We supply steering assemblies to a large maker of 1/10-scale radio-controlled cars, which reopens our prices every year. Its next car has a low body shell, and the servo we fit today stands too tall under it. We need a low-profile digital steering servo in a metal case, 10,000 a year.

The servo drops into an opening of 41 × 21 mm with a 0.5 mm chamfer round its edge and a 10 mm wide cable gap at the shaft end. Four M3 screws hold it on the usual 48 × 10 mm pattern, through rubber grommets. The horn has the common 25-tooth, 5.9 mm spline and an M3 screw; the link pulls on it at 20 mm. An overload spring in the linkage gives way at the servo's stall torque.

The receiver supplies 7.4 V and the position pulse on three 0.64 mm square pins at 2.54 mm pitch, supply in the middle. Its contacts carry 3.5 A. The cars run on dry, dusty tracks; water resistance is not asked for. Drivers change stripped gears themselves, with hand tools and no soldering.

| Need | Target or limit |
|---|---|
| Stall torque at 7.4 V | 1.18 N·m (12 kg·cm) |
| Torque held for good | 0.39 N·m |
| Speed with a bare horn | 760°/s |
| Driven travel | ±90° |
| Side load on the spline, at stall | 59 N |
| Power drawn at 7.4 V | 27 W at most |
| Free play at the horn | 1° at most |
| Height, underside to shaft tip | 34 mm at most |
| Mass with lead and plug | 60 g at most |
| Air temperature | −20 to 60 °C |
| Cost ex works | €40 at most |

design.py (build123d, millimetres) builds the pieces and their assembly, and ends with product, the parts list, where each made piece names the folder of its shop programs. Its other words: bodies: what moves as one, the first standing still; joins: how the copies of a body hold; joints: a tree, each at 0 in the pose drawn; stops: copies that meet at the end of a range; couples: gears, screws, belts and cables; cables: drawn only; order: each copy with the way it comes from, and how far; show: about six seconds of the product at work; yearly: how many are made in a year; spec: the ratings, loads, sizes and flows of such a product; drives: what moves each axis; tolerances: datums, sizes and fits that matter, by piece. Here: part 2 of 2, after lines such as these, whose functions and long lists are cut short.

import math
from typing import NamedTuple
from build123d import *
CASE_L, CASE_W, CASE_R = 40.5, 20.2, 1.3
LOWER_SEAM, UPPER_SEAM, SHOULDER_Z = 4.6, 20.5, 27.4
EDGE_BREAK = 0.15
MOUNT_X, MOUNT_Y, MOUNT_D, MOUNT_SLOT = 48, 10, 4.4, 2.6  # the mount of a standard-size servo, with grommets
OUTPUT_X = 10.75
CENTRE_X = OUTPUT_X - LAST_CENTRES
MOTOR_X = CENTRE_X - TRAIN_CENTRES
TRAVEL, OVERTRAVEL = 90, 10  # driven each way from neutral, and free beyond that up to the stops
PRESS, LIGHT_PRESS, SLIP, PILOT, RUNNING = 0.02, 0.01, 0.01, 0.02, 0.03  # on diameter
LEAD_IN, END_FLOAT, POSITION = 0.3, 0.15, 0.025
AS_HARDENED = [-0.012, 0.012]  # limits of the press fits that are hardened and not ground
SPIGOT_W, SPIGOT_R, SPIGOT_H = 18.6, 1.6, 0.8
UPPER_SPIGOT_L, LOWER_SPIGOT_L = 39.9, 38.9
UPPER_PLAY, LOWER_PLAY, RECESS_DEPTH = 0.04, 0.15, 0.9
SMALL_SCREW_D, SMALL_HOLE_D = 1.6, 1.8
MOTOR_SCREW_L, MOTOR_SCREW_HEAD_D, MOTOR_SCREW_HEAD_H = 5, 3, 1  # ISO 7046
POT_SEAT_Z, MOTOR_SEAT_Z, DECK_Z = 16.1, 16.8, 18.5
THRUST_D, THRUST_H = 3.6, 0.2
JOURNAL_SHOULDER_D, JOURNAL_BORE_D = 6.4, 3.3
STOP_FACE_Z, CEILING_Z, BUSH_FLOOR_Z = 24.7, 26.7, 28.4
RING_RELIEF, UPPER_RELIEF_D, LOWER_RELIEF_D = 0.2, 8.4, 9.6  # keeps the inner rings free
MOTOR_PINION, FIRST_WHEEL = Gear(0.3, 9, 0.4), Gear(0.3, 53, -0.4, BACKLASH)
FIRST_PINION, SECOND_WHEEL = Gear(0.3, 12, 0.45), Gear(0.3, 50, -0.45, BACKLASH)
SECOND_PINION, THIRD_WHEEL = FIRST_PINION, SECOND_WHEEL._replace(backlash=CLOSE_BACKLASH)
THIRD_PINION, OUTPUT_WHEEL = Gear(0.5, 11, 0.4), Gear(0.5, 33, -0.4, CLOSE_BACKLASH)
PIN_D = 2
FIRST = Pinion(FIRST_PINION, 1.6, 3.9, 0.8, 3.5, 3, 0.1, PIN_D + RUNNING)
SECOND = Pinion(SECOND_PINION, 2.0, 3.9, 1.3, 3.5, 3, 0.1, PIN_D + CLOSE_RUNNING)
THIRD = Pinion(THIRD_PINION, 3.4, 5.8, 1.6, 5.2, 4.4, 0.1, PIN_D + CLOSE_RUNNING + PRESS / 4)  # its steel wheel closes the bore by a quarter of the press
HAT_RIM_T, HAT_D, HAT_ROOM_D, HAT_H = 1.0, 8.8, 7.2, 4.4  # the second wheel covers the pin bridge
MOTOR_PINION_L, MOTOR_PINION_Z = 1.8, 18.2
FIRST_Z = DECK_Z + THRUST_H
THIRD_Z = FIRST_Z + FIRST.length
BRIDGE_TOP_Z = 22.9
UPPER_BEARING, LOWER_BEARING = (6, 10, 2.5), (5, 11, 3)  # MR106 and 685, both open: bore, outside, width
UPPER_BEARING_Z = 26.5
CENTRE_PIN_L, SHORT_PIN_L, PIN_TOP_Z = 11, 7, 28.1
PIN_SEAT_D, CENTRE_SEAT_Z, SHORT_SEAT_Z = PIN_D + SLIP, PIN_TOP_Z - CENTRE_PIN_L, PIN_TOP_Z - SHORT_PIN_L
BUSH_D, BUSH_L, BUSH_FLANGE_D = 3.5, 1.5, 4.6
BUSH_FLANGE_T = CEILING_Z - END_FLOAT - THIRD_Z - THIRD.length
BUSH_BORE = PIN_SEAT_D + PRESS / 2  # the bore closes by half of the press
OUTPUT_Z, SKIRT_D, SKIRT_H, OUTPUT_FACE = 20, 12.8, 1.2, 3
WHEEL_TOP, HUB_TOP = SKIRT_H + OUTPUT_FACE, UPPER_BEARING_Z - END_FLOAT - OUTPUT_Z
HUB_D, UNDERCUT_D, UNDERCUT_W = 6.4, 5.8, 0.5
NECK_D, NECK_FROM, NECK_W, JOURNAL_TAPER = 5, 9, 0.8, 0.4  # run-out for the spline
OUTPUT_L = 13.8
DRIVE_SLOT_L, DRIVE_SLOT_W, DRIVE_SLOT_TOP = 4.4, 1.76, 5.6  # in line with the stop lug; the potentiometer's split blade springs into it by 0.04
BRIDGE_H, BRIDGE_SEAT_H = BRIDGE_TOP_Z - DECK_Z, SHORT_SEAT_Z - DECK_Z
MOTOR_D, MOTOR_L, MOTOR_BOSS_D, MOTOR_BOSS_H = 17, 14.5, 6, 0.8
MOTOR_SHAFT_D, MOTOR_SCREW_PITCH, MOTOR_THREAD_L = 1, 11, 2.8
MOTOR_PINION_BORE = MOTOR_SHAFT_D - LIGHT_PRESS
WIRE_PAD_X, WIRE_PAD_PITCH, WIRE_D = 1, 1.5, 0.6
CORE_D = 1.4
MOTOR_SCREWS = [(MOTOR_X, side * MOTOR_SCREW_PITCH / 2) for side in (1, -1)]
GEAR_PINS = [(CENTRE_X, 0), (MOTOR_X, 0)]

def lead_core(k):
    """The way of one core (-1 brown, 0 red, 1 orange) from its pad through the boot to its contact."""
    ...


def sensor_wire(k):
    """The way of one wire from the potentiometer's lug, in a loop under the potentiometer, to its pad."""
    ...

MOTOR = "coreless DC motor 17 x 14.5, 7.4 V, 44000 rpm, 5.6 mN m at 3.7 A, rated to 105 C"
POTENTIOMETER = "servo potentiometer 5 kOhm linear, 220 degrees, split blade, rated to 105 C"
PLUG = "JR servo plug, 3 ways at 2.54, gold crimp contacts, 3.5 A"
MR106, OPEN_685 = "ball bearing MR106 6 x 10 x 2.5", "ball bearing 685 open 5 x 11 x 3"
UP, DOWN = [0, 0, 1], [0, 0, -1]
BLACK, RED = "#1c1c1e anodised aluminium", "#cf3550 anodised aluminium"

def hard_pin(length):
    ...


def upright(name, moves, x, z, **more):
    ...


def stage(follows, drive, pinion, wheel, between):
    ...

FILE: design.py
def register(z, play=0):
    """The four faces by which the middle case locates the gear cover."""
    x, y = (UPPER_SPIGOT_L + play) / 2, (SPIGOT_W + play) / 2
    return [{"at": [*point, z], "place": 0.012} for point in ((x, 0), (-x, 0), (0, y), (0, -y))]


def fit(x, z, d, size, position=None):
    """A round face on the upright axis at x."""
    return {"at": [x, 0, z], "d": d, "size": size, **({"position": position} if position else {})}


def height(x, y, z, within=0.02):
    """A level face that sets an end float."""
    return {"at": [x, y, z], "place": within}


def limits(datums, *features):
    return {"general": "ISO 2768-fH", "datums": datums, "features": list(features)}


def pinion_limits(pinion, bore_size, stub_size):
    land = (pinion.bore / 2 + EDGE_BREAK + pinion.collar_d / 2) / 2
    return limits([[land, 0, 0], [0, 0, pinion.length / 2]], fit(0, pinion.length / 2, pinion.bore, bore_size), height(land, 0, pinion.length),
                  fit(0, pinion.collar_l + pinion.stub_l / 2, pinion.stub_d, stub_size))


def wheel_limits(pinion, seat_z, hole_z, hole_size):
    """The wheel seats on the pinion's shoulder, and its teeth are hobbed on the tips of its toothed hole."""
    hole_d = pinion.stub_d - PRESS
    return limits([[pinion.gear.tip_d / 2, 0, seat_z], [hole_d / 2, 0, hole_z]], fit(0, hole_z, hole_d, hole_size))


product = {
    "name": "Low-profile digital RC steering servo, 12 kg cm",
    "yearly": 10000,
    "pieces": {
        "Middle case": {"folder": "middle_case", "material": "aluminium 6061-T6", "finish": RED},
        "Gear cover": {"folder": "gear_cover", "material": "aluminium 6061-T6", "finish": BLACK},
        "Bottom cover": {"folder": "bottom_cover", "material": "aluminium 6061-T6", "finish": BLACK},
        "Label": {"folder": "label", "material": "PET", "finish": "#58585c plastic"},
        "Insulating sheet": {"folder": "insulating_sheet", "material": "PET", "finish": "white plastic"},
        "Motor insulator": {"folder": "motor_insulator", "material": "card", "finish": "#5d6b66 card"},  # fish paper, adhesive on both faces
        "Cable boot": {"folder": "cable_boot", "material": "TPE", "finish": "black rubber"},
        "Motor pinion": {"folder": "motor_pinion", "material": "brass C360", "finish": "brass"},
        "Pin bridge": {"folder": "pin_bridge", "material": "aluminium 6061-T6", "finish": "aluminium"},
        "Pin bush": {"folder": "pin_bush", "material": "brass C360", "finish": "brass"},
        "First pinion": {"folder": "first_pinion", "material": "alloy steel 42CrMo4", "finish": "steel"},  # 30 HRC as sold, against 720 MPa on its flanks at stall
        # The bores of these two are too small to grind: they harden to 48 HRC in gas, without scale, and keep their play at the low limit with the wheels pressed on
        "Second pinion": {"folder": "second_pinion", "material": "stainless steel 420", "finish": "stainless steel"},
        "Third pinion": {"folder": "third_pinion", "material": "stainless steel 420", "finish": "stainless steel"},
        "First wheel": {"folder": "first_wheel", "material": "aluminium 7075-T6", "finish": "aluminium"},
        "Second wheel": {"folder": "second_wheel", "material": "aluminium 7075-T6", "finish": "aluminium"},
        # At stall these two carry 450 and 375 MPa at the roots and 1650 on the flanks; at 45 HRC they yield at 1250 and 2100.
        "Third wheel": {"folder": "third_wheel", "material": "stainless steel 420", "finish": "stainless steel"},
        "Output gear": {"folder": "output_gear", "material": "stainless steel 420", "finish": "stainless steel"},
        "Control board": {"folder": "control_board", "material": "FR4", "finish": "green plastic"},
        "Motor stator": {"bought": MOTOR, "finish": "nickel steel", "material": "steel", "grams": 13.8,
                         "threads": [{"male": False, "d": SMALL_SCREW_D, "pitch": 0.35, "from": [0, y, 0], "to": [0, y, -MOTOR_THREAD_L]} for _, y in MOTOR_SCREWS]},
        "Motor rotor": {"bought": MOTOR, "finish": "copper", "material": "copper", "grams": 1.4},
        "Potentiometer body": {"bought": POTENTIOMETER, "finish": "black plastic", "material": "PBT-GF30", "grams": 0.9},
        "Potentiometer shaft": {"bought": POTENTIOMETER, "finish": "black plastic", "material": "acetal (POM)", "grams": 0.1},
        "Upper bearing outer ring": {"bought": MR106, "finish": "steel", "material": "bearing steel 100Cr6", "grams": 0.4},
        "Upper bearing inner ring": {"bought": MR106, "finish": "steel", "material": "bearing steel 100Cr6", "grams": 0.2},
        "Lower bearing outer ring": {"bought": OPEN_685, "finish": "steel", "material": "bearing steel 100Cr6", "grams": 0.85},
        "Lower bearing inner ring": {"bought": OPEN_685, "finish": "steel", "material": "bearing steel 100Cr6", "grams": 0.3},
        "Centre pin": hard_pin(CENTRE_PIN_L),
        "Short pin": hard_pin(SHORT_PIN_L),
        "Case screw": {"bought": "ISO4762 M2x20"},
        "Motor screw, thread lock": {"bought": "countersunk screw ISO 7046 M1.6x5", "finish": "steel", "material": "steel", "grams": 0.08,
                        "threads": [{"male": True, "d": SMALL_SCREW_D, "pitch": 0.35, "from": [0, 0, -MOTOR_SCREW_HEAD_H], "to": [0, 0, -MOTOR_SCREW_L]}]},
        "Potentiometer screw, thread lock": {"bought": "ISO7045 M1.6x3"},
        "Plug housing": {"bought": PLUG, "finish": "#333336 plastic", "material": "PA6", "grams": 0.2},
        "Socket contact": {"bought": PLUG, "finish": "gold", "material": "phosphor bronze", "grams": 0.06},
    },
    "bodies": {
        "case": ["Middle case-1"],
        "output": ["Output gear-1", "Upper bearing inner ring-1", "Lower bearing outer ring-1", "Potentiometer shaft-1"],
        "third gear": ["Third wheel-1", "Third pinion-1"],
        "second gear": ["Second wheel-1", "Second pinion-1"],
        "first gear": ["First wheel-1", "First pinion-1"],
        "rotor": ["Motor rotor-1", "Motor pinion-1"],
    },
    # The potentiometer's blade springs in its slot, the lead is glued in the boot, and gears, pins and bearings are greased.
    "joins": [
        ["Pin bush-1", "Gear cover-1", "press"],
        ["Pin bush-2", "Gear cover-1", "press"],
        ["Upper bearing outer ring-1", "Gear cover-1", "press"],
        ["Lower bearing outer ring-1", "Output gear-1", "press"],
        ["Motor pinion-1", "Motor rotor-1", "press"],
        ["First pinion-1", "First wheel-1", "press"],
        ["Second pinion-1", "Second wheel-1", "press"],
        ["Third pinion-1", "Third wheel-1", "press"],
        ["Control board-1", "Motor stator-1", "solder"],
        ["Motor insulator-1", "Motor stator-1", "glue"],
        ["Control board-1", "Motor insulator-1", "glue"],
        ["Label-1", "Gear cover-1", "glue"],
        ["Insulating sheet-1", "Bottom cover-1", "glue"],
    ],
    "joints": [
        upright("output", "output", OUTPUT_X, OUTPUT_Z, range=[-TRAVEL, TRAVEL]),
        upright("third gear", "third gear", CENTRE_X, THIRD_Z),
        upright("second gear", "second gear", MOTOR_X, BRIDGE_TOP_Z),
        upright("first gear", "first gear", CENTRE_X, FIRST_Z),
        upright("rotor", "rotor", MOTOR_X, MOTOR_SEAT_Z),
    ],
    "stops": [{"joint": "output", "at": side * (TRAVEL + OVERTRAVEL), "between": ["Output gear-1", "Gear cover-1"]} for side in (-1, 1)],
    "couples": [
        stage("third gear", "output", THIRD_PINION, OUTPUT_WHEEL, ["Third pinion-1", "Output gear-1"]),
        stage("second gear", "third gear", SECOND_PINION, THIRD_WHEEL, ["Second pinion-1", "Third wheel-1"]),
        stage("first gear", "second gear", FIRST_PINION, SECOND_WHEEL, ["First pinion-1", "Second wheel-1"]),
        stage("rotor", "first gear", MOTOR_PINION, FIRST_WHEEL, ["Motor pinion-1", "First wheel-1"]),
    ],
    # The controller holds the motor to 3.5 A: 5.3 mN m x 306.7 x 0.74 = 1.2 N m. Driving only the gears it takes 0.5 A and makes 39000 rpm: 0.079 s for 60 degrees.
    "drives": [{"joint": "output", "by": ["Motor stator-1", "Motor rotor-1"], "rated": 0.39, "peak": 1.18, "speed": 760, "brake": False}],
    # 7.4 V, 1.2 A at the rated torque and 3.5 A at most: receiver, plug (3.5 A), red and brown cores, shunt, H-bridge (5 A, by its copper), the motor's two soldered tabs.
    # The bridge drives, coasts, or brakes by shorting the motor (about 4.2 A from full speed). By the shunt the controller cuts each pulse at 3.5 A, in reversals and on a full pack too,
    # and falls back to 1.2 A after 0.5 s of stall, by when the winding has risen about 16 K.
    # 3.3 V, 6 mA: the board's regulator feeds the controller, the shunt's amplifier, and the potentiometer through the two outer sensor wires.
    # The board's components are rated to 105 C. By a thermistor among them, beside the motor, the controller cuts the current back at that temperature.
    # Inputs: the pulse on the orange core, the wiper on the middle sensor wire. There is no holding brake or stop button: cutting the supply frees the drive.
    # The controller's program is loaded through the four test pads and is no part of this design
    "cables": [
        *({"d": CORE_D, "finish": colour, "through": lead_core(k)} for k, colour in ((-1, "#8a4444 plastic"), (0, "#e03a40 plastic"), (1, "#f58a38 plastic"))),
        *({"d": WIRE_D, "finish": colour, "through": sensor_wire(k)} for k, colour in ((-1, "red plastic"), (0, "white plastic"), (1, "black plastic"))),
    ],
    "order": [
        {"put": ["Middle case-1"]},
        {"put": ["Centre pin-1"], "from": UP, "travel": 8},
        {"put": ["Potentiometer body-1", "Potentiometer shaft-1"], "from": DOWN, "travel": 23},
        {"put": ["Potentiometer screw, thread lock-1", "Potentiometer screw, thread lock-2"], "from": DOWN, "travel": 15},
        {"group": "motor", "steps": [{"put": ["Motor stator-1", "Motor rotor-1"]}, {"put": ["Motor pinion-1"], "from": UP, "travel": 4},
                                     {"put": ["Motor insulator-1"], "from": DOWN, "travel": 3}]},
        {"put": ["@motor"], "from": DOWN, "travel": 18},
        {"group": "first gear", "steps": [{"put": ["First pinion-1"]}, {"put": ["First wheel-1"], "from": DOWN, "travel": 3}]},
        {"put": ["@first gear"], "from": UP, "travel": 12},
        {"put": ["Pin bridge-1"], "from": UP, "travel": 12},
        {"put": ["Motor screw, thread lock-1", "Motor screw, thread lock-2"], "from": UP, "travel": 14},
        {"put": ["Short pin-1"], "from": UP, "travel": 8},
        {"group": "second gear", "steps": [{"put": ["Second wheel-1"]}, {"put": ["Second pinion-1"], "from": UP, "travel": 3}]},
        {"put": ["@second gear"], "from": UP, "travel": 12},
        {"group": "output gear", "steps": [
            {"put": ["Output gear-1"]},
            {"put": ["Lower bearing outer ring-1", "Lower bearing inner ring-1"], "from": DOWN, "travel": 5}]},
        # the blade stands in view above the journal, set to neutral along the case; the stop lug points the same way
        {"put": ["@output gear"], "from": UP, "travel": 10},
        {"group": "third gear", "steps": [{"put": ["Third pinion-1"]}, {"put": ["Third wheel-1"], "from": UP, "travel": 3}]},
        {"put": ["@third gear"], "from": UP, "travel": 14},
        {"group": "gear cover", "steps": [
            {"put": ["Gear cover-1"]},
            {"put": ["Pin bush-1", "Pin bush-2"], "from": DOWN, "travel": 11},
            {"put": ["Upper bearing outer ring-1", "Upper bearing inner ring-1"], "from": DOWN, "travel": 11}]},
        {"put": ["@gear cover"], "from": UP, "travel": 16},
        # the lead, with its plug crimped on, goes through the boot; lead and sensor wires are soldered outside the case, the motor's tabs once the board is seated
        {"group": "wired board", "steps": [
            {"put": ["Control board-1"]},
            {"put": ["Cable boot-1"], "from": [1, 0, 0], "travel": 4},
            {"put": ["Plug housing-1", "Socket contact-1", "Socket contact-2", "Socket contact-3"], "from": UP, "travel": 10}]},
        {"put": ["@wired board"], "from": DOWN, "travel": 8},
        {"group": "bottom cover", "steps": [{"put": ["Bottom cover-1"]}, {"put": ["Insulating sheet-1"], "from": UP, "travel": 6}]},
        {"put": ["@bottom cover"], "from": DOWN, "travel": 8},
        {"put": ["Case screw-1", "Case screw-2", "Case screw-3", "Case screw-4"], "from": DOWN, "travel": 24},
        {"put": ["Label-1"], "from": UP, "travel": 6},
    ],
    "show": [
        {"move": {"output": 45}, "seconds": 1},
        {"move": {"output": -45}, "seconds": 1},
        {"move": {"output": TRAVEL}, "seconds": 1.5},
        {"move": {"output": -TRAVEL}, "seconds": 1.5},
        {"move": {"output": 0}, "seconds": 1},
    ],
    # With these limits each end float of 0.15 stays above 0.05, and the third wheel clears the output wheel by 0.05 at the worst.
    "tolerances": {
        "Middle case": limits([[MOUNT_X / 2, 0, UPPER_SEAM], [CENTRE_X, 0, DECK_Z - 0.5]], *register(UPPER_SEAM - SPIGOT_H / 2, UPPER_PLAY),
                              fit(CENTRE_X, DECK_Z - 0.5, PIN_SEAT_D, "H7"), fit(MOTOR_X, DECK_Z - 0.5, MOTOR_BOSS_D, "H7", POSITION),
                              fit(OUTPUT_X, OUTPUT_Z + 1, LOWER_BEARING[0] - SLIP, "h7", POSITION), height(OUTPUT_X + JOURNAL_SHOULDER_D / 2 - 0.3, 0, OUTPUT_Z),
                              height(CENTRE_X, THRUST_D / 2 - 0.3, FIRST_Z), height(MOTOR_X - MOTOR_BOSS_D, 0, DECK_Z), height(MOTOR_X - MOTOR_BOSS_D, 0, MOTOR_SEAT_Z, 0.05)),
        "Gear cover": limits([[0, (CASE_W + SPIGOT_W) / 4, UPPER_SEAM], [OUTPUT_X, 0, UPPER_BEARING_Z + 1]], *register(UPPER_SEAM - SPIGOT_H / 4),
                             fit(OUTPUT_X, UPPER_BEARING_Z + 1, UPPER_BEARING[1] - LIGHT_PRESS, "js6"), *(fit(x, CEILING_Z + 1, BUSH_D, "H7", POSITION) for x, _ in GEAR_PINS),
                             height(OUTPUT_X + UPPER_RELIEF_D / 2 + 0.3, 0, UPPER_BEARING_Z + UPPER_BEARING[2]), height((MOTOR_X + CENTRE_X) / 2, 0, CEILING_Z)),
        "Output gear": limits([[LOWER_RELIEF_D / 2 + 0.3, 0, LOWER_BEARING[2]], [0, 0, SKIRT_H]], fit(0, SKIRT_H, LOWER_BEARING[1] - LIGHT_PRESS, "js6"),
                              fit(0, NECK_FROM - 1, UPPER_BEARING[0] - SLIP, "h6", POSITION / 2), height(HUB_D / 2 - 0.1, 0, HUB_TOP), height(-SKIRT_D / 2, 0, WHEEL_TOP),
                              *(height(0, side * DRIVE_SLOT_W / 2, DRIVE_SLOT_TOP - 1) for side in (-1, 1))),
        "Pin bridge": limits([[-MOTOR_BOSS_D, 0, 0], [(PILOT - MOTOR_BOSS_D) / 2, 0, -LEAD_IN]], fit(0, -LEAD_IN, MOTOR_BOSS_D - PILOT, "js7"),
                             fit(0, BRIDGE_H - 1, PIN_SEAT_D, "H7", POSITION), height(-PIN_D, 0, BRIDGE_H)),
        "Pin bush": limits([[BUSH_FLANGE_D / 2 - 0.2, 0, 0], [(BUSH_D + PRESS) / 2, 0, BUSH_L / 2]], fit(0, BUSH_L / 2, BUSH_D + PRESS, "js7"),
                           fit(0, BUSH_L / 2, BUSH_BORE, "H7", POSITION / 2), height(BUSH_FLANGE_D / 2 - 0.2, 0, -BUSH_FLANGE_T)),
        "Motor pinion": limits([[MOTOR_SHAFT_D * 3 / 4, 0, 0]], fit(0, MOTOR_PINION_L / 2, MOTOR_PINION_BORE, "h7")),
        "First pinion": pinion_limits(FIRST, "H7", "js7"),
        "Second pinion": pinion_limits(SECOND, "JS9", AS_HARDENED),
        "Third pinion": pinion_limits(THIRD, "JS9", AS_HARDENED),
        "First wheel": wheel_limits(FIRST, FIRST.stub_l, FIRST.stub_l / 2, "JS7"),
        "Second wheel": wheel_limits(SECOND, HAT_H, HAT_H - SECOND.stub_l / 2, "JS7"),
        "Third wheel": wheel_limits(THIRD, 0, THIRD.stub_l / 2, AS_HARDENED),
    },
    "spec": {"grams": 59, "volts": 7.4, "watts": 27, "use": "vehicle", "celsius": [-20, 60], "mates": [["Output gear-1", "M3"]],
             "loads": [{"joint": "output", "newton_metres": 1.18}, {"on": "Output gear-1", "newtons": 59, "way": [0, 1, 0], "at": [OUTPUT_X, 0, OUTPUT_Z + OUTPUT_L - 1]}]},
}
